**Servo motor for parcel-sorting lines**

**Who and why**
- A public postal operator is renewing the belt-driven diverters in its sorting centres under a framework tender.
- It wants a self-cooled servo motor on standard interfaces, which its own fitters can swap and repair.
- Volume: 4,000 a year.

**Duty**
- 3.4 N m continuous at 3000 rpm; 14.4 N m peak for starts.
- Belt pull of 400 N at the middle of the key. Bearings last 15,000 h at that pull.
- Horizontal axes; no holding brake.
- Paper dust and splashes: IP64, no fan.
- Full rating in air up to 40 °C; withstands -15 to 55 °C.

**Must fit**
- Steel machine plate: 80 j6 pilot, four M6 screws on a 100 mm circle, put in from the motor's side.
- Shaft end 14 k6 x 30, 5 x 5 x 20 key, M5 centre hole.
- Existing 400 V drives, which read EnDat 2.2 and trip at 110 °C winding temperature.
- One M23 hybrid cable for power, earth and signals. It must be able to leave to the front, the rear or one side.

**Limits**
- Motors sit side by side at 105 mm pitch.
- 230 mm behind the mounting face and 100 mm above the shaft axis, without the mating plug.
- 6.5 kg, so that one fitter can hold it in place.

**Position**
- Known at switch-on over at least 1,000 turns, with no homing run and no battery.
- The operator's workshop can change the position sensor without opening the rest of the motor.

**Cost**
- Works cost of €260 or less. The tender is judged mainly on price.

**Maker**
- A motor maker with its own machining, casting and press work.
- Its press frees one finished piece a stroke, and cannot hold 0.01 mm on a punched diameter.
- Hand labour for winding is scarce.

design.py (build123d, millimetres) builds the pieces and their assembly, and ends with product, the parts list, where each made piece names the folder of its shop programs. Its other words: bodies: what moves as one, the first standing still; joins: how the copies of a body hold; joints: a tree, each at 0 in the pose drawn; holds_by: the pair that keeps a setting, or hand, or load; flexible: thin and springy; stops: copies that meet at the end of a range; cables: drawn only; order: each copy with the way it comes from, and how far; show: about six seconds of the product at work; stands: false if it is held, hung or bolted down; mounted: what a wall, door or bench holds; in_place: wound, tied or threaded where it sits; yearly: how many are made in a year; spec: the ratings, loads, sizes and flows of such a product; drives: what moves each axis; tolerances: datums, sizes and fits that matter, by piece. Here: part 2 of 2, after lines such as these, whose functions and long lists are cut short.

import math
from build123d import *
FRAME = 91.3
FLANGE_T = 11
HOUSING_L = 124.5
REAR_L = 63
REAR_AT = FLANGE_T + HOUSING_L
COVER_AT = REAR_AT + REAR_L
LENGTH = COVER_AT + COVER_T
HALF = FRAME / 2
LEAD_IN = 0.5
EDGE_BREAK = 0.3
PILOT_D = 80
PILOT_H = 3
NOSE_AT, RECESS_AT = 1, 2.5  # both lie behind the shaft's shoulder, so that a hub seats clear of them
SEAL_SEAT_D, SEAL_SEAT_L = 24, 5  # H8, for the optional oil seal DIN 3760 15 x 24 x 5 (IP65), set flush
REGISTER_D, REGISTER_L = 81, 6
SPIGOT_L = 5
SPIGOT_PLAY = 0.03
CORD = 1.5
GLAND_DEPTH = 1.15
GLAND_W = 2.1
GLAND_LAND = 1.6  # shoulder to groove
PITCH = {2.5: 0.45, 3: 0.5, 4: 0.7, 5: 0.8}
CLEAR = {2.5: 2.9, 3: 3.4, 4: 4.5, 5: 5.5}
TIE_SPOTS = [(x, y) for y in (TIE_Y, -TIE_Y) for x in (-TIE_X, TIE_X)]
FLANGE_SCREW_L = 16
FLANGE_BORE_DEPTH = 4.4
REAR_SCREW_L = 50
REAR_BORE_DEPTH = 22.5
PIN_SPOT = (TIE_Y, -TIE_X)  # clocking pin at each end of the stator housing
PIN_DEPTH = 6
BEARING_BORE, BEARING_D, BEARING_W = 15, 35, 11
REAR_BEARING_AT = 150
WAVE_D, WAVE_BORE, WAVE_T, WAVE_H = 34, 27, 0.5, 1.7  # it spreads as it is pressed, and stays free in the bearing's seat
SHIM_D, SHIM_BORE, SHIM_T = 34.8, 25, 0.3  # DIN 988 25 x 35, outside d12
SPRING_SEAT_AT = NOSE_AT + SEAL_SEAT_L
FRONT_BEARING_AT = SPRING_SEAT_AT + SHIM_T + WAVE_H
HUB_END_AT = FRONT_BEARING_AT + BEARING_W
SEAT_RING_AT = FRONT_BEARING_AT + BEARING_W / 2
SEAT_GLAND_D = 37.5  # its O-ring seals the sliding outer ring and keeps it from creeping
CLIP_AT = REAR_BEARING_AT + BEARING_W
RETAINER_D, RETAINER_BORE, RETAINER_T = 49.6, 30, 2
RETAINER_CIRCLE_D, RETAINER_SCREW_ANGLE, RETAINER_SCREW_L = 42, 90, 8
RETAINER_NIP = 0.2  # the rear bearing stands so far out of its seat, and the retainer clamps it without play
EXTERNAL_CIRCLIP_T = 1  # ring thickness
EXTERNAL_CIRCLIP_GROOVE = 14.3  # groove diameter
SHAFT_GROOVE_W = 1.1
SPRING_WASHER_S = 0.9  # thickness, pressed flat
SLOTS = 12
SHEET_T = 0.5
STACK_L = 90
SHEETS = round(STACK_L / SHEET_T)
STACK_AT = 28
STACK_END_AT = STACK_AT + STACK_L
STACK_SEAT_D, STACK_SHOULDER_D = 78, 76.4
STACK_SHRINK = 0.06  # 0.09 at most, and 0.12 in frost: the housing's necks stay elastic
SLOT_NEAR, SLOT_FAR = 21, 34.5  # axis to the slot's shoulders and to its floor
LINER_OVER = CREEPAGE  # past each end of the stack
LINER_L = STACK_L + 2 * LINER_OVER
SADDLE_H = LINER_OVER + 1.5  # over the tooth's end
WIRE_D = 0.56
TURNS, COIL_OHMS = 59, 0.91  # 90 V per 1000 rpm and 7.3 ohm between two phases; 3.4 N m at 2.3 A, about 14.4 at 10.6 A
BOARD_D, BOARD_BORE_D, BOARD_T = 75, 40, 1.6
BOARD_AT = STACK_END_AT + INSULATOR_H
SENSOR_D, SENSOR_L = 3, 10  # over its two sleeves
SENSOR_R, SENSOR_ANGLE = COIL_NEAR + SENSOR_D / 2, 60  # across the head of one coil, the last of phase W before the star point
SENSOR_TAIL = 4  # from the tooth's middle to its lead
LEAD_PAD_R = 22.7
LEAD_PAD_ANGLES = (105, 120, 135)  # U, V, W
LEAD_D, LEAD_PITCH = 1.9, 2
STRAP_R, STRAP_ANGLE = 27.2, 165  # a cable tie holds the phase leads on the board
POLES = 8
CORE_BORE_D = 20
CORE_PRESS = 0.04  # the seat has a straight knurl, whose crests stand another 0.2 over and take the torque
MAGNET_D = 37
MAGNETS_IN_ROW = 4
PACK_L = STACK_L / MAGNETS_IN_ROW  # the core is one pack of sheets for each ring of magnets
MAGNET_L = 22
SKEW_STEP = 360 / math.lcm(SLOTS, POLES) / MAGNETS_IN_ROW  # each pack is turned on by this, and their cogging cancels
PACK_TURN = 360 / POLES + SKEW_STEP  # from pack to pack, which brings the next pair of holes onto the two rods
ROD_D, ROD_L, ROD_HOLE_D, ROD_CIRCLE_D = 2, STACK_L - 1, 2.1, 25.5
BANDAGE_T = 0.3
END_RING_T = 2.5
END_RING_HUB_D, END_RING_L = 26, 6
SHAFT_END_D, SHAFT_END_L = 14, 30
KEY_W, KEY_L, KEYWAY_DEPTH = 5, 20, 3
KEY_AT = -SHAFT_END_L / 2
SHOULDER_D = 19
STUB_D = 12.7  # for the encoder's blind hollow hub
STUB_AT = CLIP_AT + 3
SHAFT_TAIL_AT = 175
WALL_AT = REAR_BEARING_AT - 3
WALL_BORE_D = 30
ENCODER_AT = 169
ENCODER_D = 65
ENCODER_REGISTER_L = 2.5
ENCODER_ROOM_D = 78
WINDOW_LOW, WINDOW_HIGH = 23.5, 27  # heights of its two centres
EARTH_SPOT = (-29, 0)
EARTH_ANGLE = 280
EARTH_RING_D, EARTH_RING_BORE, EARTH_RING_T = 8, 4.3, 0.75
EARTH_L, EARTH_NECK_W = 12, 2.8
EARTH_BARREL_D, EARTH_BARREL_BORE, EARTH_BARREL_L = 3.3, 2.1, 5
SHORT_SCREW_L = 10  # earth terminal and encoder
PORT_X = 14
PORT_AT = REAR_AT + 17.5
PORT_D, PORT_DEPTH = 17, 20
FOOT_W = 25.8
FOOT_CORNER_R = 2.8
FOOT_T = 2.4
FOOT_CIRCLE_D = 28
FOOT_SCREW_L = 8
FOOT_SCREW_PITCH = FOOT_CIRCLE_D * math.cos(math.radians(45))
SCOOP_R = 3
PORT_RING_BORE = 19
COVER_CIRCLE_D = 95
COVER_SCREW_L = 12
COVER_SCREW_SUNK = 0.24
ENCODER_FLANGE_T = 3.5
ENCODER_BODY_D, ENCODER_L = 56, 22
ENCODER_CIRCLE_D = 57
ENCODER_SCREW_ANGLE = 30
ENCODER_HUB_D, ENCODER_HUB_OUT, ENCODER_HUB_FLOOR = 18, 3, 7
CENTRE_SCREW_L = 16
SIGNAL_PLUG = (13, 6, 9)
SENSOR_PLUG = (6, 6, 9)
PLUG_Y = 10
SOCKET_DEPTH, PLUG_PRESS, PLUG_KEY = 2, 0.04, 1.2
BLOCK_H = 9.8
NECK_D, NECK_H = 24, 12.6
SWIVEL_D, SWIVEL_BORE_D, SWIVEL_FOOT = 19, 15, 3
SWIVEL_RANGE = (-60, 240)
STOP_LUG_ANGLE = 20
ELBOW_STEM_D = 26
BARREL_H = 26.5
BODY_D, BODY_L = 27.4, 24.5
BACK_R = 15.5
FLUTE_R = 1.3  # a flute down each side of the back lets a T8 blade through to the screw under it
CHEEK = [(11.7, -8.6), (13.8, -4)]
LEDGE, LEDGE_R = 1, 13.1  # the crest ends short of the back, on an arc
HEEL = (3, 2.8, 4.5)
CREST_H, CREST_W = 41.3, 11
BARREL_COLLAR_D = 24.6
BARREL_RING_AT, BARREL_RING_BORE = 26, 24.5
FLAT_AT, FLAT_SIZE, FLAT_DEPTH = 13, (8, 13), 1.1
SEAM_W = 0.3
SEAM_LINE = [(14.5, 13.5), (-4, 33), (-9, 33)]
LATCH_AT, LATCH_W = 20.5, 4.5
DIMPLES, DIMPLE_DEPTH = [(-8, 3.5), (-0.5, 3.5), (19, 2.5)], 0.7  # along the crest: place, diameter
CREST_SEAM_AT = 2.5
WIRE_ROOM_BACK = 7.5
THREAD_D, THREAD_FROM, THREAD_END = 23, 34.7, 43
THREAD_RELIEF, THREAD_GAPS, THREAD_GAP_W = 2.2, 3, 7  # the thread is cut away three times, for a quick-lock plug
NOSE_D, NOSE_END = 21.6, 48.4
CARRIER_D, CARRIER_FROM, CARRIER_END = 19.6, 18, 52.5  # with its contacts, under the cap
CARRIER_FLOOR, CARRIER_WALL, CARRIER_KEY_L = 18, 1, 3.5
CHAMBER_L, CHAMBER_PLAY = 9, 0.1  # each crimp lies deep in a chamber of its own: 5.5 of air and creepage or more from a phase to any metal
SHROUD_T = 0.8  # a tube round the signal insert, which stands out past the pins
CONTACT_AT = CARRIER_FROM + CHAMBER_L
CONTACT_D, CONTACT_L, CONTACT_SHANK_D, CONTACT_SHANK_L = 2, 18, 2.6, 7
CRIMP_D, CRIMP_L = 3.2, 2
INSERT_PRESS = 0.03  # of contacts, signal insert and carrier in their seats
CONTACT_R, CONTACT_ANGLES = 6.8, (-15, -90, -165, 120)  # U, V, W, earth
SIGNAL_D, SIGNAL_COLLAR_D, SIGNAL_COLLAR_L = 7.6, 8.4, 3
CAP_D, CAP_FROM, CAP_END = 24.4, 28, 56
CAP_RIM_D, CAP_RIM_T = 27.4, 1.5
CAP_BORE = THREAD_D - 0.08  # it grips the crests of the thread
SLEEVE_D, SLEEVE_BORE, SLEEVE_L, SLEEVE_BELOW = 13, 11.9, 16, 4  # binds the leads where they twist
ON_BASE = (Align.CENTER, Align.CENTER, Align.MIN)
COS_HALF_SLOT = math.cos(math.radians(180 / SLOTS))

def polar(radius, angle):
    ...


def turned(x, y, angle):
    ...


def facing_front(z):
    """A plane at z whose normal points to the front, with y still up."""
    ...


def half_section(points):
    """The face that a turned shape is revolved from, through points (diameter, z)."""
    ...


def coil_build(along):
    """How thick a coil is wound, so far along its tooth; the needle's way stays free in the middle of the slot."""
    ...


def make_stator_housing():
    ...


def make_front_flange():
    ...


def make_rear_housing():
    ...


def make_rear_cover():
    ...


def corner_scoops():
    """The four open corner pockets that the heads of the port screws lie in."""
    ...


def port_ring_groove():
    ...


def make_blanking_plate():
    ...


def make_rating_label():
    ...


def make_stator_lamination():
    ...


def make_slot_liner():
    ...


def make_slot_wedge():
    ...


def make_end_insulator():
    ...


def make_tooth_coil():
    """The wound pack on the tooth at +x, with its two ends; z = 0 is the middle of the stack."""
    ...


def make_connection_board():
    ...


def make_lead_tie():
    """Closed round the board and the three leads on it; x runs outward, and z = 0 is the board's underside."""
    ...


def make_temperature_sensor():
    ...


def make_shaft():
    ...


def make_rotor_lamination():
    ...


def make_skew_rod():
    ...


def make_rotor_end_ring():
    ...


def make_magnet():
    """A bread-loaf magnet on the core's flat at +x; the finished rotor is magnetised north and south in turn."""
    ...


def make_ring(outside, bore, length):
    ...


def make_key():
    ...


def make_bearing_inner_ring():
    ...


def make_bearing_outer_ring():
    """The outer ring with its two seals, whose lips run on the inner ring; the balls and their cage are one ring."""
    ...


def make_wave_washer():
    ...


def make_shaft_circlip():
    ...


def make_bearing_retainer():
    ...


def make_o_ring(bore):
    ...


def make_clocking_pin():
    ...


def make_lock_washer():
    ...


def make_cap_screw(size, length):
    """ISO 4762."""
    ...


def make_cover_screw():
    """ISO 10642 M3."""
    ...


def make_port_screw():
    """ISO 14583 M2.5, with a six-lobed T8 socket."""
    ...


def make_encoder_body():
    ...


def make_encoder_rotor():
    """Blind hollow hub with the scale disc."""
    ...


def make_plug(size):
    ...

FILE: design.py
def make_earth_terminal():
    with BuildPart() as terminal:
        with BuildSketch():
            Circle(EARTH_RING_D / 2)
            Rectangle(EARTH_L - EARTH_BARREL_L + 1, EARTH_NECK_W, align=(Align.MIN, Align.CENTER))
            Circle(EARTH_RING_BORE / 2, mode=Mode.SUBTRACT)
        extrude(amount=EARTH_RING_T)
        with BuildSketch(Plane.YZ.offset(EARTH_L)):
            with Locations((0, EARTH_BARREL_D / 2)):
                Circle(EARTH_BARREL_D / 2)
                Circle(EARTH_BARREL_BORE / 2, mode=Mode.SUBTRACT)
        extrude(amount=-EARTH_BARREL_L)
    return terminal.part


# ---------------------------------------------------------------- connector

def along_barrel(y):
    """A plane across the connector's barrel, y in front of the swivel axis; its normal points out of the barrel and its y down."""
    return Plane((0, y, BARREL_H), x_dir=(1, 0, 0), z_dir=(0, 1, 0))


def sector(radius, first, last):
    with BuildSketch() as pie:
        with BuildLine():
            CenterArc((0, 0), radius, first, last - first)
            Polyline(polar(radius, first), (0, 0), polar(radius, last))
        make_face()
    return pie.sketch


def make_connector_foot():
    with BuildPart() as foot:
        with BuildSketch():
            RectangleRounded(FOOT_W, FOOT_W, FOOT_CORNER_R)
        extrude(amount=BLOCK_H)
        revolve(half_section([(FOOT_W - 1, BLOCK_H), (FOOT_W + 15, BLOCK_H - 3), (FOOT_W + 15, BLOCK_H)]), Axis.Z, mode=Mode.SUBTRACT)
        with Locations((0, 0, FOOT_T)), PolarLocations(FOOT_W / 2, 4):  # parting lines
            Box(SEAM_W, SEAM_W, BLOCK_H, align=ON_BASE, mode=Mode.SUBTRACT)
        Cylinder(NECK_D / 2, NECK_H, align=ON_BASE)
        extrude(Plane.XY.offset(FOOT_T) * corner_scoops(), amount=NECK_H, mode=Mode.SUBTRACT)
        revolve(half_section([(0, 0), (PORT_D, 0), (PORT_D, SWIVEL_FOOT), (SWIVEL_D + 0.1, SWIVEL_FOOT), (SWIVEL_D + 0.1, NECK_H - EDGE_BREAK),
                              (SWIVEL_D + 0.1 + 2 * EDGE_BREAK, NECK_H), (0, NECK_H)]), Axis.Z, mode=Mode.SUBTRACT)
        track = sector(SWIVEL_D / 2 + 1, 90 + SWIVEL_RANGE[0] - STOP_LUG_ANGLE / 2, 90 + SWIVEL_RANGE[1] + STOP_LUG_ANGLE / 2)
        extrude(Plane.XY.offset(NECK_H) * track, amount=-2.2, mode=Mode.SUBTRACT)
        revolve(port_ring_groove(), Axis.Z, mode=Mode.SUBTRACT)
        with PolarLocations(FOOT_CIRCLE_D / 2, 4, 45):
            Hole(CLEAR[2.5] / 2)
    return foot.part


def elbow_seam():
    """The joint line between the elbow's two halves, and the parting line along the barrel's sides."""
    with BuildPart() as seam:
        with BuildSketch(Plane.YZ):
            with BuildLine():
                Polyline(*SEAM_LINE)
            trace(line_width=SEAM_W)
            with Locations((CREST_SEAM_AT, BARREL_H)):
                Rectangle(BODY_L, SEAM_W, align=(Align.MIN, Align.CENTER))
        extrude(amount=BODY_D, both=True)
        with BuildSketch(along_barrel(0)):
            Circle(BODY_D / 2 - SEAM_W)
        extrude(amount=BODY_L, both=True, mode=Mode.SUBTRACT)
    return seam.part


def elbow_ledge():
    """What is taken off the back above the arc where the crest ends."""
    with BuildPart() as ledge:
        with BuildSketch(Plane.XY.offset(BARREL_H + BODY_D / 4)):
            Rectangle(BODY_D, 2 * BACK_R, align=(Align.CENTER, Align.MAX))
            Circle(BACK_R - LEDGE, mode=Mode.SUBTRACT)
        extrude(amount=BODY_D / 2)
        with BuildSketch(along_barrel(0)):
            Circle(LEDGE_R)
        extrude(amount=-2 * BACK_R, mode=Mode.SUBTRACT)
    return ledge.part


def crest_height(y):
    """The crest falls from the back to the barrel's collar."""
    return CREST_H + (BARREL_H + BODY_D / 2 + EDGE_BREAK - CREST_H) * (y + BACK_R) / (BODY_L + BACK_R)


def make_connector_elbow():
    r, barrel_axis = BODY_D / 2, Axis((0, 0, BARREL_H), (0, 1, 0))
    with BuildPart() as elbow:
        with BuildSketch(along_barrel(-BACK_R)):
            Circle(r)
        extrude(amount=BACK_R + BODY_L)
        for y, wide in ((-BACK_R, CREST_W), (BODY_L, CREST_W - 3)):  # crest
            top = crest_height(y) - BARREL_H
            with BuildSketch(along_barrel(y)):
                Polygon((-wide / 2, -top), (wide / 2, -top), (wide / 2 + 4, 6 - top), (-wide / 2 - 4, 6 - top), align=None)
        loft(ruled=True)
        add(elbow_seam(), mode=Mode.SUBTRACT)
        with BuildSketch(Plane.XZ):  # the back is rounded about the swivel axis
            with Locations((BACK_R, 0)):
                Rectangle(BACK_R, CREST_H + 1, align=(Align.MIN, Align.MIN))
        revolve(axis=Axis((0, 0, 0), (0, 0, -1)), revolution_arc=180, mode=Mode.SUBTRACT)
        add(elbow_ledge(), mode=Mode.SUBTRACT)
        with Locations((0, 0, NECK_H)):
            Cylinder(ELBOW_STEM_D / 2, BARREL_H - NECK_H, align=ON_BASE)
        flank = FOOT_SCREW_PITCH / 2 - FLUTE_R
        with BuildSketch() as flutes:  # a flute and a slanted cheek on each side of the back
            Polygon((flank, CHEEK[0][1]), *CHEEK, (BODY_D, CHEEK[-1][1]), (BODY_D, -2 * BACK_R), (flank, -2 * BACK_R), align=None)
            fillet(flutes.vertices().sort_by_distance((0, 0, 0))[0], FLUTE_R)
            mirror(about=Plane.YZ)
        extrude(amount=CREST_H, mode=Mode.SUBTRACT)
        with Locations((0, HEEL[1] / 2 + 0.2 - BACK_R, BLOCK_H + 0.3)):
            Box(*HEEL, align=ON_BASE)
        for side in (-1, 1):  # spanner flats
            with BuildSketch(Plane.YZ.offset(side * (r - FLAT_DEPTH))):
                with Locations((FLAT_AT, BARREL_H)):
                    RectangleRounded(*FLAT_SIZE, 2)
            extrude(amount=side * 2 * FLAT_DEPTH, mode=Mode.SUBTRACT)
        with Locations((0, LATCH_AT, BARREL_H - r)):  # latch notch
            Box(BODY_D, LATCH_W, 2, mode=Mode.SUBTRACT)
        for y, d in DIMPLES:
            with Locations((0, y, crest_height(y))):
                Hole(d / 2, DIMPLE_DEPTH)
        with Locations((0, CREST_SEAM_AT, crest_height(CREST_SEAM_AT))):
            Box(BODY_D, SEAM_W, 2 * SEAM_W, mode=Mode.SUBTRACT)
        revolve(along_barrel(0).location * half_section([  # seat of the O-ring, M23 x 1 thread and nose
            (0, BODY_L), (BARREL_COLLAR_D + 1.6, BODY_L), (BARREL_COLLAR_D + 1.6, BARREL_RING_AT - CORD / 2), (BARREL_COLLAR_D, BARREL_RING_AT - CORD / 2),
            (BARREL_COLLAR_D, BARREL_RING_AT + CORD / 2), (BARREL_COLLAR_D + 0.8, BARREL_RING_AT + CORD / 2), (BARREL_COLLAR_D + 0.8, CAP_FROM), (THREAD_D, CAP_FROM),
            (THREAD_D, THREAD_FROM - THREAD_RELIEF), (NOSE_D, THREAD_FROM - THREAD_RELIEF), (NOSE_D, THREAD_FROM), (THREAD_D, THREAD_FROM),
            (THREAD_D, THREAD_END), (NOSE_D, THREAD_END + 0.7), (NOSE_D, NOSE_END), (0, NOSE_END)]), barrel_axis)
        with BuildSketch(along_barrel(THREAD_FROM)):
            with PolarLocations(THREAD_D / 2, THREAD_GAPS, 90):
                Rectangle(THREAD_D / 4, THREAD_GAP_W)
            Circle(NOSE_D / 2, mode=Mode.SUBTRACT)
        extrude(amount=NOSE_END - THREAD_FROM, mode=Mode.SUBTRACT)
        with Locations((0, 0, SWIVEL_FOOT)):
            Cylinder(SWIVEL_D / 2, NECK_H - SWIVEL_FOOT, align=ON_BASE)
        extrude(Plane.XY.offset(NECK_H) * sector(SWIVEL_D / 2 + 0.9, 90 - STOP_LUG_ANGLE / 2, 90 + STOP_LUG_ANGLE / 2), amount=-2)
        Cylinder(SWIVEL_BORE_D / 2, BARREL_H, align=ON_BASE, mode=Mode.SUBTRACT)
        revolve(along_barrel(0).location * half_section([  # wire room and seat of the contact carrier
            (0, -WIRE_ROOM_BACK), (CARRIER_D - 1.6, -WIRE_ROOM_BACK), (CARRIER_D - 1.6, CARRIER_FROM), (CARRIER_D, CARRIER_FROM), (CARRIER_D, NOSE_END - EDGE_BREAK),
            (CARRIER_D + 2 * EDGE_BREAK, NOSE_END), (0, NOSE_END)]), barrel_axis, mode=Mode.SUBTRACT)
    return elbow.part


def make_contact_carrier():
    """z runs out of the barrel, y down."""
    length, spots = CARRIER_END - CARRIER_FROM, [polar(CONTACT_R, -angle) for angle in CONTACT_ANGLES]
    with BuildPart() as carrier:
        Cylinder((CARRIER_D + INSERT_PRESS) / 2, length, align=ON_BASE)
        chamfer(carrier.edges().sort_by(Axis.Z)[0], LEAD_IN)
        with Locations((0, 0, CARRIER_FLOOR)):
            Cylinder(CARRIER_D / 2 - CARRIER_WALL, length, align=ON_BASE, mode=Mode.SUBTRACT)
            Cylinder(SIGNAL_D / 2 + SHROUD_T, length - CARRIER_KEY_L - CARRIER_FLOOR, align=ON_BASE)
        with Locations((0, 0, length - CARRIER_KEY_L)):  # the keyed half collar
            Box(BODY_D, BODY_D, length, align=(Align.CENTER, Align.MAX, Align.MIN), mode=Mode.SUBTRACT)
        with Locations(facing_front(0)):
            CounterBoreHole((SIGNAL_D - INSERT_PRESS) / 2, (SIGNAL_COLLAR_D + CHAMBER_PLAY) / 2, CHAMBER_L, length)
            with Locations(*[(-x, y) for x, y in spots]):
                CounterBoreHole((CONTACT_SHANK_D - INSERT_PRESS) / 2, (CRIMP_D + CHAMBER_PLAY) / 2, CHAMBER_L, CARRIER_FLOOR)
    return carrier.part


def make_power_contact():
    d = CONTACT_SHANK_D
    with BuildPart() as contact:
        revolve(half_section([(0, -CRIMP_L), (CRIMP_D, -CRIMP_L), (CRIMP_D, 0), (d, 0), (d, CONTACT_SHANK_L), (CONTACT_D, CONTACT_SHANK_L + 0.5),
                              (CONTACT_D, CONTACT_L - 0.6), (1, CONTACT_L), (0, CONTACT_L)]), Axis.Z)
    return contact.part


def make_signal_insert():
    with BuildPart() as insert:
        revolve(half_section([(0, -SIGNAL_COLLAR_L), (SIGNAL_COLLAR_D, -SIGNAL_COLLAR_L), (SIGNAL_COLLAR_D, 0), (SIGNAL_D, 0), (SIGNAL_D, CONTACT_L - EDGE_BREAK),
                              (SIGNAL_D - 0.6, CONTACT_L), (SIGNAL_D - 1.2, CONTACT_L), (SIGNAL_D - 1.2, CONTACT_L - 6), (0, CONTACT_L - 6)]), Axis.Z)
        with Locations((0, 0, CONTACT_L - 6)), PolarLocations(2, 6):
            Cylinder(0.3, 4.5, align=ON_BASE)
    return insert.part


def make_transport_cap():
    length = CAP_END - CAP_FROM
    with BuildPart() as cap:
        revolve(half_section([
            (THREAD_D + 0.6, 0), (CAP_D, 0), (CAP_D, length - CAP_RIM_T), (CAP_RIM_D, length - CAP_RIM_T), (CAP_RIM_D, length),
            (0, length), (0, length - CAP_RIM_T), (CAP_BORE, length - CAP_RIM_T), (CAP_BORE, 0.6)]), Axis.Z)
        fillet(cap.edges().filter_by(GeomType.CIRCLE).filter_by(lambda e: abs(e.radius - CAP_D / 2) < 0.01).sort_by(Axis.Z)[-1], 1.2)
    return cap.part


# ---------------------------------------------------------------- places

MOTOR = Location((0, LENGTH, HALF), (90, 0, 0))
CONNECTOR = Location((-PORT_X, LENGTH - PORT_AT, FRAME))
PLATE = Location((PORT_X, LENGTH - PORT_AT, FRAME))


def at(station, x=0.0, y=0.0, turn=0.0):
    """A place on the motor with z toward the rear."""
    return MOTOR * Location((x, y, station), (0, 0, turn))


def reversed_at(station, x=0.0, y=0.0, turn=0.0):
    """The same with z toward the front."""
    return at(station, x, y, turn) * Rotation(180, 0, 0)


def in_barrel(y, x=0.0, z=0.0):
    return CONNECTOR * Location((x, 0, z)) * along_barrel(y).location


def point(x, y, station):
    return [x, LENGTH - station, HALF + y]


RING_OFFSET = GLAND_LAND + GLAND_W / 2
TOOTH_ANGLES = [360 * k / SLOTS for k in range(SLOTS)]
SLOT_ANGLES = [angle + 180 / SLOTS for angle in TOOTH_ANGLES]
MAGNET_SPOTS = [(STACK_AT + pack * PACK_L + (PACK_L - MAGNET_L) / 2, 360 * pole / POLES + pack * SKEW_STEP) for pack in range(MAGNETS_IN_ROW) for pole in range(POLES)]
PORT_SCREW_ANGLES = (45, 135, 225, 315)
PORT_SCREW_SPOTS = [Location((*polar(FOOT_CIRCLE_D / 2, angle), FOOT_T)) for angle in PORT_SCREW_ANGLES]
CONTACT_SPOTS = [polar(CONTACT_R, angle) for angle in CONTACT_ANGLES]
SENSOR_AT = STACK_END_AT + SADDLE_H + coil_build(SENSOR_R) + SENSOR_D / 2 / COS_HALF_SLOT
SENSOR_SPOT = turned(SENSOR_R, -SENSOR_TAIL, SENSOR_ANGLE)

if __name__ == "__main__":
    stator_lamination, rotor_lamination = make_stator_lamination(), make_rotor_lamination()
    slot_liner, slot_wedge, end_insulator, tooth_coil = make_slot_liner(), make_slot_wedge(), make_end_insulator(), make_tooth_coil()
    magnet, end_ring, skew_rod = make_magnet(), make_rotor_end_ring(), make_skew_rod()
    inner_ring, outer_ring, shaft_circlip = make_bearing_inner_ring(), make_bearing_outer_ring(), make_shaft_circlip()
    housing_o_ring, port_o_ring = make_o_ring(REGISTER_D - 2 * CORD), make_o_ring(PORT_RING_BORE)
    spring_pin, power_contact, retainer_screw = make_clocking_pin(), make_power_contact(), make_cap_screw(3, RETAINER_SCREW_L)
    flange_screw, rear_screw = make_cap_screw(4, FLANGE_SCREW_L), make_cap_screw(4, REAR_SCREW_L)
    short_screw, cover_screw, port_screw = make_cap_screw(4, SHORT_SCREW_L), make_cover_screw(), make_port_screw()
    assembly = Compound(children=[
        at(FLANGE_T) * make_stator_housing(),  # Stator housing-1
        at(0) * make_front_flange(),  # Front flange-1
        at(REAR_AT) * make_rear_housing(),  # Rear housing-1
        at(COVER_AT) * make_rear_cover(),  # Rear cover-1
        PLATE * make_blanking_plate(),  # Blanking plate-1
        at(FLANGE_T + HOUSING_L / 2, -HALF) * Rotation(0, -90, 0) * make_rating_label(),  # Rating label-1
        *[at(STACK_AT + k * SHEET_T) * stator_lamination for k in range(SHEETS)],  # Stator lamination
        *[at(STACK_AT - LINER_OVER, turn=angle) * slot_liner for angle in SLOT_ANGLES],  # Slot liner
        *[at(STACK_AT - LINER_OVER, turn=angle) * slot_wedge for angle in SLOT_ANGLES],  # Slot wedge
        reversed_at(STACK_AT) * end_insulator,  # End insulator-1
        at(STACK_END_AT) * end_insulator,  # End insulator-2
        *[at(STACK_AT + STACK_L / 2, turn=angle) * tooth_coil for angle in TOOTH_ANGLES],  # Tooth coil
        at(BOARD_AT) * make_connection_board(),  # Connection board-1
        at(BOARD_AT, *polar(STRAP_R, STRAP_ANGLE), STRAP_ANGLE) * make_lead_tie(),  # Lead tie-1
        at(SENSOR_AT, *SENSOR_SPOT, SENSOR_ANGLE) * Rotation(90, 0, 0) * make_temperature_sensor(),  # Temperature sensor-1
        at(0) * make_shaft(),  # Shaft-1
        *[at(STACK_AT + k * SHEET_T, turn=k * MAGNETS_IN_ROW // SHEETS * PACK_TURN) * rotor_lamination for k in range(SHEETS)],  # Rotor lamination
        *[at(STACK_AT, side * ROD_CIRCLE_D / 2) * skew_rod for side in (-1, 1)],  # Skew rod
        reversed_at(STACK_AT) * end_ring,  # Rotor end ring-1
        at(STACK_END_AT) * end_ring,  # Rotor end ring-2
        *[at(station, turn=angle) * magnet for station, angle in MAGNET_SPOTS],  # Magnet
        at(STACK_AT - END_RING_T + EDGE_BREAK) * make_ring(MAGNET_D + 2 * BANDAGE_T, MAGNET_D, STACK_L + 2 * (END_RING_T - EDGE_BREAK)),  # Rotor bandage-1
        at(KEY_AT, 0, KEYWAY_DEPTH - SHAFT_END_D / 2) * Rotation(90, 0, 90) * make_key(),  # Parallel key-1
        at(FRONT_BEARING_AT) * inner_ring,  # Bearing inner ring-1
        at(REAR_BEARING_AT) * inner_ring,  # Bearing inner ring-2
        at(FRONT_BEARING_AT) * outer_ring,  # Bearing outer ring-1
        at(REAR_BEARING_AT) * outer_ring,  # Bearing outer ring-2
        at(FRONT_BEARING_AT - EXTERNAL_CIRCLIP_T, turn=180) * shaft_circlip,  # Shaft circlip-1
        at(CLIP_AT) * shaft_circlip,  # Shaft circlip-2
        at(CLIP_AT) * make_bearing_retainer(),  # Bearing retainer-1
        *[at(CLIP_AT + RETAINER_T, *polar(RETAINER_CIRCLE_D / 2, RETAINER_SCREW_ANGLE + 120 * k)) * retainer_screw for k in range(3)],  # Retainer screw, thread lock
        at(SPRING_SEAT_AT) * make_ring(SHIM_D, SHIM_BORE, SHIM_T),  # Shim ring-1
        at(SPRING_SEAT_AT + SHIM_T) * make_wave_washer(),  # Wave washer-1
        at(SEAT_RING_AT) * make_o_ring(BEARING_D),  # Bearing O-ring-1
        at(COVER_AT - RING_OFFSET) * make_o_ring(ENCODER_ROOM_D - 2 * CORD),  # End O-ring-1
        at(REAR_AT - RING_OFFSET) * housing_o_ring,  # Housing O-ring-1
        at(FLANGE_T + RING_OFFSET) * housing_o_ring,  # Housing O-ring-2
        *[port * Pos(0, 0, GLAND_DEPTH / 2) * port_o_ring for port in (CONNECTOR, PLATE)],  # Port O-ring
        at(FLANGE_T + PIN_DEPTH, *PIN_SPOT) * spring_pin,  # Clocking pin-1
        reversed_at(REAR_AT - PIN_DEPTH, *PIN_SPOT) * spring_pin,  # Clocking pin-2
        *[reversed_at(FLANGE_BORE_DEPTH, *spot) * flange_screw for spot in TIE_SPOTS],  # Flange screw, thread lock
        *[at(COVER_AT - REAR_BORE_DEPTH, *spot) * rear_screw for spot in TIE_SPOTS],  # Rear housing screw, thread lock
        *[at(LENGTH - COVER_SCREW_SUNK, *polar(COVER_CIRCLE_D / 2, angle)) * cover_screw for angle in (45, 135, 225, 315)],  # Cover screw, thread lock
        *[port * spot * port_screw for port in (CONNECTOR, PLATE) for spot in PORT_SCREW_SPOTS],  # Port screw, thread lock
        at(ENCODER_AT) * make_encoder_body(),  # Encoder body-1
        at(ENCODER_AT) * make_encoder_rotor(),  # Encoder rotor-1
        at(SHAFT_TAIL_AT + ENCODER_HUB_FLOOR) * make_cap_screw(5, CENTRE_SCREW_L),  # Encoder centre screw, thread lock-1
        *[at(ENCODER_AT + ENCODER_FLANGE_T, *polar(ENCODER_CIRCLE_D / 2, ENCODER_SCREW_ANGLE + 120 * k)) * short_screw for k in range(3)],  # Encoder screw, thread lock
        at(ENCODER_AT + ENCODER_L - SOCKET_DEPTH, -PORT_X, PLUG_Y) * make_plug(SIGNAL_PLUG),  # Signal plug-1
        at(ENCODER_AT + ENCODER_L - SOCKET_DEPTH, PORT_X, PLUG_Y) * make_plug(SENSOR_PLUG),  # Sensor plug-1
        reversed_at(WALL_AT, *EARTH_SPOT, EARTH_ANGLE) * make_earth_terminal(),  # Earth terminal-1
        reversed_at(WALL_AT - EARTH_RING_T, *EARTH_SPOT) * make_lock_washer(),  # Earth lock washer-1
        reversed_at(WALL_AT - EARTH_RING_T - SPRING_WASHER_S, *EARTH_SPOT) * short_screw,  # Earth screw-1
        CONNECTOR * make_connector_foot(),  # Connector foot-1
        CONNECTOR * Pos(0, 0, -SLEEVE_BELOW) * make_ring(SLEEVE_D, SLEEVE_BORE, SLEEVE_L),  # Lead sleeve-1
        CONNECTOR * make_connector_elbow(),  # Connector elbow-1
        in_barrel(BARREL_RING_AT) * make_o_ring(BARREL_RING_BORE),  # Barrel O-ring-1
        in_barrel(CARRIER_FROM) * make_contact_carrier(),  # Contact carrier-1
        *[in_barrel(CONTACT_AT, x, z) * power_contact for x, z in CONTACT_SPOTS],  # Power contact
        in_barrel(CONTACT_AT) * make_signal_insert(),  # Signal insert-1
        in_barrel(CAP_FROM) * make_transport_cap(),  # Transport cap-1
    ])


def copies(name, count, first=1):
    return [f"{name}-{k}" for k in range(first, first + count)]


def one_by_one(names, way, travel):
    return [{"put": [name], "from": way, "travel": travel} for name in names]


def stacked(sheets):
    return [{"put": sheets[:1]}, *one_by_one(sheets[1:], REAR, 2 * SHEET_T)]


FRONT, REAR, UP, DOWN = [0, 1, 0], [0, -1, 0], [0, 0, 1], [0, 0, -1]
SIGNAL_LEAD_D, SENSOR_LEAD_D = 3.7, 1.8
SENSOR_TURN = (21, 26)  # radius and angle at which its lead turns toward the board's notch
RISERS = [(3, 4), (0, 3.5), (-3, 4), (-4.9, 0.8)]  # where U, V, W and earth stand in the swivel: across, toward the front
SIGNAL_RISER = -2
LEAD_BEND_R, SIGNAL_BEND_R = 6.5, 14
BODY_LEAD_Y, NOTCH_LEAD_Y = 29.5, 28  # heights of a lead beside the encoder's body and in its notch
LOOP_R, LOOP_AT = 34.5, 134  # the power leads run once round the lead room, side by side along its wall
LOOP_ANGLES = (265, 315, 365)
LEAD_FAN = 25  # each phase lead leaves its pad at this slant, past the next pad
WINDOW_LEAD_Y = (29.5, 29.5, 29.5, 25)  # heights at which U, V, W and earth turn toward the port
PLUG_LEAD_AT = ENCODER_AT + ENCODER_L + 5


def in_connector(across, ahead, high):
    return point(across - PORT_X, HALF + high, PORT_AT - ahead)


def round_room(radius, angle, station, outward=0):
    """A place on a lead that runs round the shaft, or heads so many degrees outward."""
    dx, dy = polar(1, angle + 90 - outward)
    return ["stator", point(*polar(radius, angle), station), [dx, 0, dy]]


def loop_to_contact(k, station):
    """The way of a power lead round its service loop, into the port and through the swivel to its contact."""
    (across, ahead), (x, z), y = RISERS[k], CONTACT_SPOTS[k], WINDOW_LEAD_Y[k]
    turn, bend = PORT_AT - ahead - LEAD_BEND_R, LEAD_BEND_R + abs(x - across) / 2
    return [*[round_room(LOOP_R, angle, station) for angle in LOOP_ANGLES],
            ["stator", point(PORT_X / 2, y, station), [-1, 0, 0]],
            ["stator", point(across - PORT_X + turn - station, y, station), [-1, 0, 0]], ["stator", point(across - PORT_X, y, turn), REAR],
            ["stator", in_connector(across, ahead, y + LEAD_BEND_R - HALF), UP], ["connector", in_connector(across, ahead, BARREL_H + z - bend), UP],
            ["connector", in_connector(x, ahead + bend, BARREL_H + z), FRONT], ["connector", in_connector(x, CONTACT_AT - CRIMP_L, BARREL_H + z), FRONT]]


def phase_lead(k, colour):
    """From its pad along the board and under the tie; the three then turn on edge and rise into the loop."""
    aside, lying = (1 - k) * LEAD_PITCH, BOARD_AT + BOARD_T + LEAD_PITCH / 2
    out, back = polar(aside, 45)
    return {"d": LEAD_D, "finish": colour, "through": [
        round_room(LEAD_PAD_R, LEAD_PAD_ANGLES[k], lying, LEAD_FAN), round_room(STRAP_R + aside, STRAP_ANGLE, lying),
        round_room(LOOP_R - 2 * LEAD_PITCH + out, (STRAP_ANGLE + LOOP_ANGLES[0]) / 2, LOOP_AT - LEAD_PITCH / 4 + back), *loop_to_contact(k, LOOP_AT + aside)]}


def earth_lead():
    dx, dy = polar(1, EARTH_ANGLE)
    start = point(EARTH_SPOT[0] + EARTH_L * dx, EARTH_SPOT[1] + EARTH_L * dy, WALL_AT - EARTH_BARREL_D / 2)
    return {"d": LEAD_D, "finish": "#9ab820 plastic", "through": [["stator", start, [dx, 0, dy]], *loop_to_contact(3, LOOP_AT + 2 * LEAD_PITCH)]}


def down_from_plug(x):
    """The way from a plug on the encoder's back round its body and through the notch in its flange."""
    return [["stator", point(x, PLUG_Y + SIGNAL_PLUG[1] / 2, PLUG_LEAD_AT), UP], ["stator", point(x, BODY_LEAD_Y - SIGNAL_BEND_R, PLUG_LEAD_AT), UP],
            ["stator", point(x, BODY_LEAD_Y, PLUG_LEAD_AT - SIGNAL_BEND_R), FRONT], ["stator", point(x, NOTCH_LEAD_Y, ENCODER_AT), FRONT]]


def signal_lead():
    return {"d": SIGNAL_LEAD_D, "finish": "black rubber", "through": [
        *down_from_plug(-PORT_X), ["stator", in_connector(0, SIGNAL_RISER, NOTCH_LEAD_Y + SIGNAL_BEND_R - HALF), UP], ["connector", in_connector(0, SIGNAL_RISER, BARREL_H - SIGNAL_BEND_R), UP],
        ["connector", in_connector(0, SIGNAL_RISER + SIGNAL_BEND_R, BARREL_H), FRONT], ["connector", in_connector(0, CONTACT_AT - SIGNAL_COLLAR_L, BARREL_H), FRONT]]}


def sensor_lead():
    """Through the right window, down along the guard and through the board's notch."""
    dx, dy = polar(1, SENSOR_ANGLE + 90)
    return {"d": SENSOR_LEAD_D, "finish": "white plastic", "through": [
        *down_from_plug(PORT_X), ["stator", point(PORT_X, NOTCH_LEAD_Y - 1, CLIP_AT), FRONT], ["stator", point(PORT_X, WINDOW_LOW - 4, WALL_AT), [0.2, 1, -0.5]],
        ["stator", point(*polar(*SENSOR_TURN), LOOP_AT), [0.2, 1, 0]],
        ["stator", point(*SENSOR_SPOT, SENSOR_AT), [dx, 0, dy]]]}


def band(d, z, size, ra):
    """A round face on a piece's axis, with its ISO 286 band and its roughness."""
    return {"at": [0, d / 2, z], "size": size, "ra": ra}


def fit(d, z, size, ra):
    """The same, where it also runs true to the piece's datums."""
    return {**band(d, z, size, ra), "position": RUN_OUT}


def level(d, z, place):
    """A face across the axis, held so closely to the piece's first datum."""
    return {"at": [0, -d / 2, z], "place": place}


def spigot_fits(register_d, root, way, size):
    return [band(register_d - SPIGOT_PLAY, root + way * GLAND_LAND / 2, size, 1.6), fit(register_d - 2 * GLAND_DEPTH, root + way * RING_OFFSET, "h8", 1.6)]


GENERAL, RUN_OUT = "ISO 2768-mK", 0.04
STACK_SEAT_BAND, STACK_BAND = [-0.02, 0], [0, 0.01]
CLOSE, FINE = 0.05, 0.03  # on the lengths that set the spring's room (1.55 to 2.35: about 150 to 70 N) and the encoder's gap (0.5 +-0.3)
J6_PILOT, K5_SHAFT, K6_SHAFT = [-0.007, 0.012], [0, 0.009], [0.001, 0.012]  # the bearing seats' lower limit is 0.001 under k5's
STATOR_SHEETS, ROTOR_SHEETS = copies("Stator lamination", SHEETS), copies("Rotor lamination", SHEETS)
COILS, LINERS, WEDGES = copies("Tooth coil", SLOTS), copies("Slot liner", SLOTS), copies("Slot wedge", SLOTS)
MAGNETS, RODS = copies("Magnet", POLES * MAGNETS_IN_ROW), copies("Skew rod", 2)
PORT_SCREWS = copies("Port screw, thread lock", 2 * len(PORT_SCREW_ANGLES))
CONTACTS = copies("Power contact", len(CONTACT_SPOTS))
PAINT = "#232326 paint"
ENCODER = "inductive absolute multiturn encoder 65 mm, 19 + 12 bit, EnDat 2.2, 3.6 to 14 V, blind hollow hub 12.7"
BEARING = "deep groove ball bearing 6202-2RS C3, 15 x 35 x 11, contact seals, 13000 rpm"
RECEPTACLE = "M23 hybrid connector, angled swivel receptacle with friction lock, 630 V 30 A"

product = {
    "name": "Synchronous servo motor, 91 mm frame, 3.4 N m",
    "yearly": 4000,
    "pieces": {
        "Stator housing": {"folder": "stator_housing", "material": "aluminium 6061-T6", "finish": PAINT},
        "Front flange": {"folder": "front_flange", "material": "aluminium A356", "finish": PAINT},

        "Rear housing": {"folder": "rear_housing", "material": "aluminium 6063-T6", "finish": PAINT},
        "Rear cover": {"folder": "rear_cover", "material": "aluminium A380", "finish": PAINT},
        "Blanking plate": {"folder": "blanking_plate", "material": "zinc", "finish": PAINT},
        "Rating label": {"folder": "rating_label", "material": "PET", "finish": "light grey plastic"},
        "Stator lamination": {"folder": "stator_lamination", "material": "electrical steel M400-50A", "finish": "steel"},
        "Slot liner": {"folder": "slot_liner", "material": "PET", "finish": "#e8e0c8 plastic", "flexible": True},
        "Slot wedge": {"folder": "slot_wedge", "material": "phenolic laminate", "finish": "#b9b07a plastic"},
        "End insulator": {"folder": "end_insulator", "material": "PBT-GF30 V0", "finish": "#d8c9a0 plastic"},
        "Connection board": {"folder": "connection_board", "material": "FR4", "finish": "green plastic"},
        "Shaft": {"folder": "shaft", "material": "steel C45", "finish": "bright steel"},
        "Rotor lamination": {"folder": "rotor_lamination", "material": "electrical steel M400-50A", "finish": "steel"},
        "Skew rod": {"folder": "skew_rod", "material": "mild steel S235", "finish": "bright steel"},
        "Bearing retainer": {"folder": "bearing_retainer", "material": "spring steel", "finish": "blackened spring steel"},
        "Rotor end ring": {"folder": "rotor_end_ring", "material": "brass C360", "finish": "brass"},
        # Only wire and tape are bought: coils and bandage are wound in place, and each is drawn as one solid
        "Tooth coil": {"bought": f"enamelled copper winding wire {WIRE_D} mm, class 200, {TURNS} turns, {COIL_OHMS} ohm", "material": "copper", "finish": "copper", "grams": 30},
        "Temperature sensor": {"bought": "silicon temperature sensor KTY83-110 in two shrink sleeves, with sleeved lead, reinforced insulation to EN 61800-5-1, tested at 4 kV",
                               "material": "glass fibre", "finish": "white plastic", "grams": 0.15},
        "Lead tie": {"bought": "cable tie 2.5 x 100, high-temperature nylon 46, 150 C, 80 N", "material": "PA46", "finish": "black plastic", "grams": 0.1, "flexible": True},
        "Magnet": {"bought": "neodymium motor magnet N38UH, bread loaf 22 x 11.6 x 3", "material": "NdFeB", "finish": "nickel", "grams": 5.2},
        "Rotor bandage": {"bought": "resin-impregnated glass banding tape, class H, three layers of 0.1", "material": "glass fibre", "finish": "#c9b878 plastic", "grams": 6.3},
        "Parallel key": {"bought": "parallel key DIN6885 A 5 x 5 x 20, steel C45", "material": "steel C45", "finish": "bright steel", "grams": 3.7},
        # The front bearing's seals and its O-ring close the shaft's exit to IP64. Seals, balls and cage are drawn with the outer ring
        "Bearing inner ring": {"bought": BEARING, "material": "bearing steel 100Cr6", "finish": "bright steel", "grams": 13},
        "Bearing outer ring": {"bought": BEARING, "material": "bearing steel 100Cr6", "finish": "bright steel", "grams": 32},
        "Shaft circlip": {"bought": "shaft circlip DIN 471 15 x 1, groove 14.3 x 1.1", "material": "spring steel", "finish": "blackened spring steel", "grams": 0.7, "flexible": True},
        "Shim ring": {"bought": "shim ring DIN 988 25 x 35 x 0.3, stainless", "material": "stainless spring steel 301", "finish": "bright steel", "grams": 1.1},
        "Wave washer": {"bought": "wave spring washer for bearing 6202, 34 x 27 x 0.5, 3 high free, 135 N at 1.7, stainless", "material": "stainless spring steel 301", "finish": "bright steel", "grams": 1.3, "flexible": True},
        "End O-ring": {"bought": "ORING 75x1.5", "material": "rubber FKM"},
        "Housing O-ring": {"bought": "ORING 78x1.5", "material": "rubber FKM"},
        "Bearing O-ring": {"bought": "ORING 35x1.5", "material": "rubber FKM"},
        "Port O-ring": {"bought": "ORING 19x1.5", "material": "rubber FKM"},
        "Barrel O-ring": {"bought": "ORING 24.5x1.5", "material": "rubber FKM", "finish": "#4a4630 rubber"},
        "Clocking pin": {"bought": "slotted spring pin ISO 8752 3 x 10, heavy duty, 6.32 kN", "material": "spring steel", "finish": "blackened spring steel", "grams": 0.3, "flexible": True},
        "Flange screw, thread lock": {"bought": f"ISO4762 M4x{FLANGE_SCREW_L}"},
        "Rear housing screw, thread lock": {"bought": f"ISO4762 M4x{REAR_SCREW_L}"},
        "Cover screw, thread lock": {"bought": f"ISO10642 M3x{COVER_SCREW_L}", "finish": "zinc steel"},
        "Retainer screw, thread lock": {"bought": f"ISO4762 M3x{RETAINER_SCREW_L}"},
        "Port screw, thread lock": {"bought": f"pan head screw ISO 14583 M2.5x{FOOT_SCREW_L}, Torx T8", "material": "steel", "finish": "zinc steel", "grams": 0.5,
                                    "threads": [{"male": True, "d": 2.5, "pitch": PITCH[2.5], "from": [0, 0, 0], "to": [0, 0, -FOOT_SCREW_L]}]},
        "Encoder body": {"bought": ENCODER, "material": "aluminium", "finish": "aluminium", "grams": 105},
        "Encoder rotor": {"bought": ENCODER, "material": "stainless steel", "finish": "bright steel", "grams": 25},
        "Encoder centre screw, thread lock": {"bought": f"ISO4762 M5x{CENTRE_SCREW_L}"},
        "Encoder screw, thread lock": {"bought": f"ISO4762 M4x{SHORT_SCREW_L}"},
        "Signal plug": {"bought": "keyed board plug, 12 poles, 1.25 pitch, 1 A", "material": "PA6-GF30 V0", "finish": "white plastic", "grams": 1},
        "Sensor plug": {"bought": "keyed board plug, 4 poles, 1.25 pitch, 1 A", "material": "PA6-GF30 V0", "finish": "white plastic", "grams": 0.5},
        "Earth terminal": {"bought": "bare crimp ring terminal M4, 0.5-1.5 mm2, 19 A", "material": "copper, tinned", "finish": "tin", "grams": 0.6},
        "Earth lock washer": {"bought": "spring lock washer M4, DIN 127 B, 4.1 x 7.6 x 0.9", "material": "spring steel", "finish": "zinc steel", "grams": 0.2},
        "Earth screw": {"bought": f"ISO4762 M4x{SHORT_SCREW_L}"},
        "Lead sleeve": {"bought": "silicone glass sleeve 12 mm, class H, 4 kV", "material": "silicone", "finish": "#a8472f rubber", "grams": 0.5},
        "Connector foot": {"bought": RECEPTACLE, "material": "zinc", "finish": "nickel", "grams": 22},
        "Connector elbow": {"bought": RECEPTACLE, "material": "zinc", "finish": "nickel", "grams": 88},
        "Contact carrier": {"bought": "contact carrier for M23 hybrid connector, 630 V", "material": "PA6-GF30 V0", "finish": "#d2402e plastic", "grams": 6},
        "Power contact": {"bought": "crimp pin contact 2 mm, 0.35-2.5 mm2, 30 A", "material": "brass", "finish": "gold", "grams": 1},
        "Signal insert": {"bought": "shielded signal insert for M23 hybrid connector, 6 poles, 50 V 1 A", "material": "brass", "finish": "nickel", "grams": 5},
        "Transport cap": {"bought": "protective cap for M23 thread", "material": "LDPE", "finish": "#f1eef0 plastic", "grams": 1.9},
    },
    "bodies": {
        "stator": ["Stator housing-1"],
        "rotor": ["Shaft-1", *ROTOR_SHEETS, *RODS, *MAGNETS, *copies("Rotor end ring", 2), "Rotor bandage-1", "Parallel key-1", *copies("Bearing inner ring", 2),
                  *copies("Shaft circlip", 2), "Encoder rotor-1", "Encoder centre screw, thread lock-1"],
        "connector": ["Connector elbow-1", "Barrel O-ring-1", "Contact carrier-1", *CONTACTS, "Signal insert-1", "Transport cap-1"],
    },
    "joins": [
        # The sheets are baked into packs by their bonding varnish, and the stator is shrunk in over retaining compound
        *[[sheet, "Stator housing-1", "press"] for sheet in STATOR_SHEETS],
        *[[sheet, "Shaft-1", "press"] for sheet in ROTOR_SHEETS],
        *[[ring, "Shaft-1", "press"] for ring in (*copies("Rotor end ring", 2), *copies("Bearing inner ring", 2), "Parallel key-1")],
        *[[rod, ROTOR_SHEETS[0], "glue"] for rod in RODS],  # over their whole length
        *[[name, "Rotor bandage-1", "glue"] for name in MAGNETS],  # each is also glued on its flat of the core, which takes its torque
        *[["Rotor bandage-1", ring, "glue"] for ring in copies("Rotor end ring", 2)],
        ["End insulator-1", STATOR_SHEETS[0], "glue"], ["End insulator-2", STATOR_SHEETS[-1], "glue"],
        *[[coil, insulator, "tie"] for coil in COILS for insulator in copies("End insulator", 2)],
        *[[liner, coil, "glue"] for liner, coil in zip(LINERS, COILS)],
        *[[wedge, liner, "glue"] for wedge, liner in zip(WEDGES, LINERS)],
        *[[coil, "Connection board-1", "solder"] for coil in COILS],
        ["Temperature sensor-1", "Tooth coil-3", "glue"],
        ["Lead tie-1", "Connection board-1", "tie"],
        ["Rating label-1", "Stator housing-1", "glue"],
        *[[pin, "Stator housing-1", "press"] for pin in copies("Clocking pin", 2)],
        # Plugs, carrier, contacts and signal insert latch in by catches of their own
        ["Signal plug-1", "Encoder body-1", "press"], ["Sensor plug-1", "Encoder body-1", "press"],
        ["Contact carrier-1", "Connector elbow-1", "press"],
        *[[contact, "Contact carrier-1", "press"] for contact in (*CONTACTS, "Signal insert-1")],
        ["Transport cap-1", "Connector elbow-1", "press"],
    ],
    "joints": [
        {"name": "shaft", "type": "hinge", "on": "stator", "moves": "rotor", "at": point(0, 0, 0), "axis": FRONT},
        {"name": "swivel", "type": "hinge", "on": "stator", "moves": "connector", "at": point(-PORT_X, HALF, PORT_AT), "axis": UP, "range": list(SWIVEL_RANGE),
         "holds_by": ["Connector foot-1", "Connector elbow-1"]},
    ],
    "stops": [{"joint": "swivel", "at": end, "between": ["Connector elbow-1", "Connector foot-1"]} for end in SWIVEL_RANGE],
    "drives": [{"joint": "shaft", "by": ["Tooth coil-1", "Magnet-1"], "rated": 3.4, "peak": 14.4, "speed": 18000, "brake": False}],
    # Rails, all from the servo drive in its cabinet, through the one hybrid connector (630 V, 30 A a contact):
    #   U, V, W: 3 x 0 to 480 V from the drive's inverter, 2.3 A rated, 10.6 A peak; 0.75 mm2 leads to the connection board, which joins four coils a phase in star
    #   earth: 0.75 mm2 from its contact to a screw of its own on bare metal in the rear housing
    #   encoder: 12 V, 0.1 A, with data and clock pairs, in the shielded six-core lead from the signal insert to the signal plug
    #   winding temperature: 1 mA from the encoder's sensor input, by a two-core lead from the sensor plug; sensor and lead have reinforced insulation from the winding
    # There is no brake and no fan. Fuses, the trips on current and at 110 C, and the stop circuit (safe torque off) are the drive's.
    # The loop of the power leads gives over 50 when it is drawn in on the guard: 35 to load the carrier in front of the barrel, or 9 for the swivel.
    "cables": [phase_lead(0, "blue plastic"), phase_lead(1, "brown plastic"), phase_lead(2, "black plastic"), earth_lead(), signal_lead(), sensor_lead()],
    "order": [
        {"group": "stator", "steps": [
            *stacked(STATOR_SHEETS),
            {"put": LINERS, "from": REAR, "travel": LINER_L + 1},
            {"put": ["End insulator-1"], "from": FRONT, "travel": 10},
            {"put": ["End insulator-2"], "from": REAR, "travel": 10},
            {"put": COILS, "in_place": "wound"},
            {"put": WEDGES, "from": REAR, "travel": 110},
            {"put": ["Temperature sensor-1"], "from": REAR, "travel": 20},
            {"put": ["Connection board-1"], "from": REAR, "travel": 10},
            {"put": ["Lead tie-1"], "in_place": "tied"}]},
        {"group": "core", "steps": [*stacked(ROTOR_SHEETS), {"put": RODS, "from": REAR, "travel": STACK_L + 1}]},
        {"group": "rotor", "steps": [
            {"put": ["Shaft-1"]},
            *one_by_one(["Rotor end ring-1", "@core", "Rotor end ring-2"], REAR, 155),
            *[{"put": [name], "from": [x, 0, z], "travel": 10} for name, (station, angle) in zip(MAGNETS, MAGNET_SPOTS) for x, z in [polar(1, angle)]],
            {"put": ["Rotor bandage-1"], "in_place": "wound"},
            {"put": ["Bearing inner ring-1", "Bearing outer ring-1"], "from": FRONT, "travel": 52},
            {"put": ["Shaft circlip-1"], "from": FRONT, "travel": 40}]},
        {"group": "rear end", "steps": [
            {"put": ["Rear housing-1"]},
            {"put": ["Housing O-ring-1"], "from": FRONT, "travel": 10},
            *one_by_one(["Earth terminal-1", "Earth lock washer-1", "Earth screw-1"], FRONT, 25),
            {"put": ["Bearing inner ring-2", "Bearing outer ring-2"], "from": REAR, "travel": 55},
            {"put": ["Bearing retainer-1"], "from": REAR, "travel": 45},
            {"put": copies("Retainer screw, thread lock", 3), "from": REAR, "travel": 45},
            {"put": ["@rotor"], "from": FRONT, "travel": 45},
            {"put": ["Shaft circlip-2"], "from": REAR, "travel": 45}]},
        {"group": "front end", "steps": [
            {"put": ["Front flange-1"]},
            *one_by_one(["Housing O-ring-2", "Shim ring-1", "Wave washer-1", "Bearing O-ring-1"], REAR, 16)]},
        {"group": "insert", "steps": [
            {"put": ["Contact carrier-1"]},
            {"put": [*CONTACTS, "Signal insert-1"], "from": REAR, "travel": 30}]},
        {"group": "cover", "steps": [{"put": ["Rear cover-1"]}, {"put": ["End O-ring-1"], "from": FRONT, "travel": 10}]},
        {"put": ["Stator housing-1"]},
        {"put": ["@stator"], "from": REAR, "travel": 120},
        {"put": ["Clocking pin-1"], "from": FRONT, "travel": 10},
        {"put": ["Clocking pin-2"], "from": REAR, "travel": 10},
        {"put": ["@rear end"], "from": REAR, "travel": 175},
        {"put": copies("Rear housing screw, thread lock", 4), "from": REAR, "travel": 75},
        {"put": ["@front end"], "from": FRONT, "travel": 52},
        {"put": copies("Flange screw, thread lock", 4), "from": FRONT, "travel": 25},
        {"put": copies("Port O-ring", 2), "from": UP, "travel": 10},
        # The power leads come with their contacts crimped on. They and the signal lead, insert first, are drawn through sleeve and receptacle
        {"put": ["Lead sleeve-1"], "from": UP, "travel": 20},
        {"put": ["Connector foot-1", "Connector elbow-1"], "from": UP, "travel": 20},
        # The screws go in from the side, under the elbow. The rear two are driven down its flutes, and so are the front two, with the swivel at 180
        *[{"put": [screw], "path": [[0, 0, FOOT_SCREW_L], [*polar(SCOOP_R * 2, angle), 0]]} for screw, angle in zip(PORT_SCREWS, PORT_SCREW_ANGLES)],
        {"put": ["@insert"], "from": FRONT, "travel": 35},
        {"put": ["Barrel O-ring-1"], "from": FRONT, "travel": 30},
        # The loop is laid back through the second port before that is closed
        {"put": ["Blanking plate-1"], "from": UP, "travel": 10},
        {"put": PORT_SCREWS[len(PORT_SCREW_ANGLES):], "from": UP, "travel": 20},
        {"put": ["Encoder body-1", "Encoder rotor-1"], "from": REAR, "travel": 40},
        {"put": copies("Encoder screw, thread lock", 3), "from": REAR, "travel": 42},
        {"put": ["Encoder centre screw, thread lock-1"], "from": REAR, "travel": 40},
        {"put": ["Signal plug-1", "Sensor plug-1"], "from": REAR, "travel": 15},
        {"put": ["@cover"], "from": REAR, "travel": 10},
        {"put": copies("Cover screw, thread lock", 4), "from": REAR, "travel": 15},
        {"put": ["Rating label-1"], "from": [-1, 0, 0], "travel": 5},
        {"put": ["Parallel key-1"], "from": DOWN, "travel": 10},
        {"put": ["Transport cap-1"], "from": FRONT, "travel": 28},
    ],
    "show": [
        {"move": {"swivel": 180}, "seconds": 1},
        {"move": {"shaft": 1080}, "seconds": 2},
        {"move": {"shaft": 900}, "seconds": 0.7},
        {"move": {"shaft": 0}, "seconds": 1.5},
        {"move": {"swivel": 0}, "seconds": 1},
    ],
    "stands": False, "mounted": ["Front flange-1"],
    "tolerances": {
        "Stator housing": {"general": GENERAL, "datums": [[HALF - 2, 0, HOUSING_L], [STACK_SEAT_D / 2, 0, HOUSING_L / 2]], "features": [
            band(STACK_SEAT_D, HOUSING_L / 2, STACK_SEAT_BAND, 1.6), fit(REGISTER_D, SPIGOT_L, "H7", 1.6), fit(REGISTER_D, HOUSING_L - SPIGOT_L, "H7", 1.6),
            level(FRAME - 4, 0, CLOSE)]},
        "Front flange": {"general": GENERAL, "datums": [[HALF - 2, 0, FLANGE_T], [(REGISTER_D - SPIGOT_PLAY) / 2, 0, FLANGE_T + GLAND_LAND / 2]], "features": [
            *spigot_fits(REGISTER_D, FLANGE_T, 1, "h6"), fit(PILOT_D, -PILOT_H / 2, J6_PILOT, 1.6), fit(BEARING_D, FRONT_BEARING_AT + 2, "H6", 0.8),
            fit(SEAT_GLAND_D, SEAT_RING_AT, "H8", 1.6), fit(SEAL_SEAT_D, NOSE_AT + SEAL_SEAT_L / 2, "H8", 1.6),
            level(WAVE_BORE, SPRING_SEAT_AT, CLOSE), level(FRAME - 4, 0, CLOSE), level(BEARING_D, NOSE_AT, 2 * CLOSE)]},
        "Rear housing": {"general": GENERAL, "datums": [[HALF - 2, 0, 0], [(REGISTER_D - SPIGOT_PLAY) / 2, 0, -GLAND_LAND / 2]], "features": [
            *spigot_fits(REGISTER_D, 0, -1, "h6"), fit(BEARING_D, REAR_BEARING_AT - REAR_AT + BEARING_W / 2, "H6", 0.8),
            fit(ENCODER_D, ENCODER_AT - REAR_AT + ENCODER_REGISTER_L / 2, "H7", 1.6), band(ENCODER_ROOM_D, REAR_L - RING_OFFSET, "H8", 1.6),
            level(WALL_BORE_D + 2, REAR_BEARING_AT - REAR_AT, FINE), level(RETAINER_CIRCLE_D, CLIP_AT - RETAINER_NIP - REAR_AT, FINE),
            level(ENCODER_D - 2, ENCODER_AT - REAR_AT, FINE)]},
        "Rear cover": {"general": GENERAL, "datums": [[HALF - 2, 0, 0], [(ENCODER_ROOM_D - SPIGOT_PLAY) / 2, 0, -GLAND_LAND / 2]],
                       "features": spigot_fits(ENCODER_ROOM_D, 0, -1, "h8")},
        "Shaft": {"general": GENERAL, "datums": [[SHOULDER_D / 2 - 1, 0, REAR_BEARING_AT], [BEARING_BORE / 2, 0, REAR_BEARING_AT + BEARING_W / 2]], "features": [
            fit(SHAFT_END_D, KEY_AT, K6_SHAFT, 0.8), fit(BEARING_BORE, FRONT_BEARING_AT + BEARING_W / 2, K5_SHAFT, 0.4),
            fit(BEARING_BORE, REAR_BEARING_AT + BEARING_W / 2, K5_SHAFT, 0.4), fit(STUB_D, (STUB_AT + SHAFT_TAIL_AT) / 2, "h6", 0.8),
            fit(CORE_BORE_D + CORE_PRESS, STACK_AT + STACK_L / 2, "h6", 1.6),
            level(SHOULDER_D - 2, HUB_END_AT, CLOSE), level(STUB_D - 3, SHAFT_TAIL_AT, CLOSE), level((SHAFT_END_D + BEARING_BORE) / 2, 0, 2 * CLOSE),
            *[level((EXTERNAL_CIRCLIP_GROOVE + BEARING_BORE) / 2, flank, FINE) for flank in (FRONT_BEARING_AT - SHAFT_GROOVE_W, CLIP_AT + SHAFT_GROOVE_W)]]},
        "Rotor end ring": {"general": GENERAL, "datums": [[END_RING_HUB_D / 2, 0, 0], [CORE_BORE_D / 2, 0, END_RING_L / 2]], "features": [
            band(CORE_BORE_D, END_RING_L / 2, "H7", 1.6)]},
        # Both sheets come from ground carbide dies; the housing's seat is bored to the size that a run of sheets measures
        "Stator lamination": {"general": GENERAL, "datums": [[0, SLOT_FAR, 0], [0, (STACK_SEAT_D + STACK_SHRINK) / 2, SHEET_T / 2]], "features": [
            band(STACK_SEAT_D + STACK_SHRINK, SHEET_T / 2, STACK_BAND, 3.2)]},
        "Rotor lamination": {"general": GENERAL, "datums": [[0, CORE_BORE_D / 2 + 1, 0], [0, CORE_BORE_D / 2, SHEET_T / 2]], "features": [
            band(CORE_BORE_D, SHEET_T / 2, "H7", 3.2)]},
    },
    "spec": {"grams": 5600, "volts": 400, "watts": 1068, "ip": 64, "rpm": 3000, "ambient": 40, "celsius": [-15, 55],
             "mates": [["Front flange-1", "PCD 100"]],
             "loads": [{"joint": "shaft", "newton_metres": 14.4}, {"on": "Shaft-1", "newtons": 400, "way": DOWN, "at": point(0, 0, KEY_AT)}]},
}
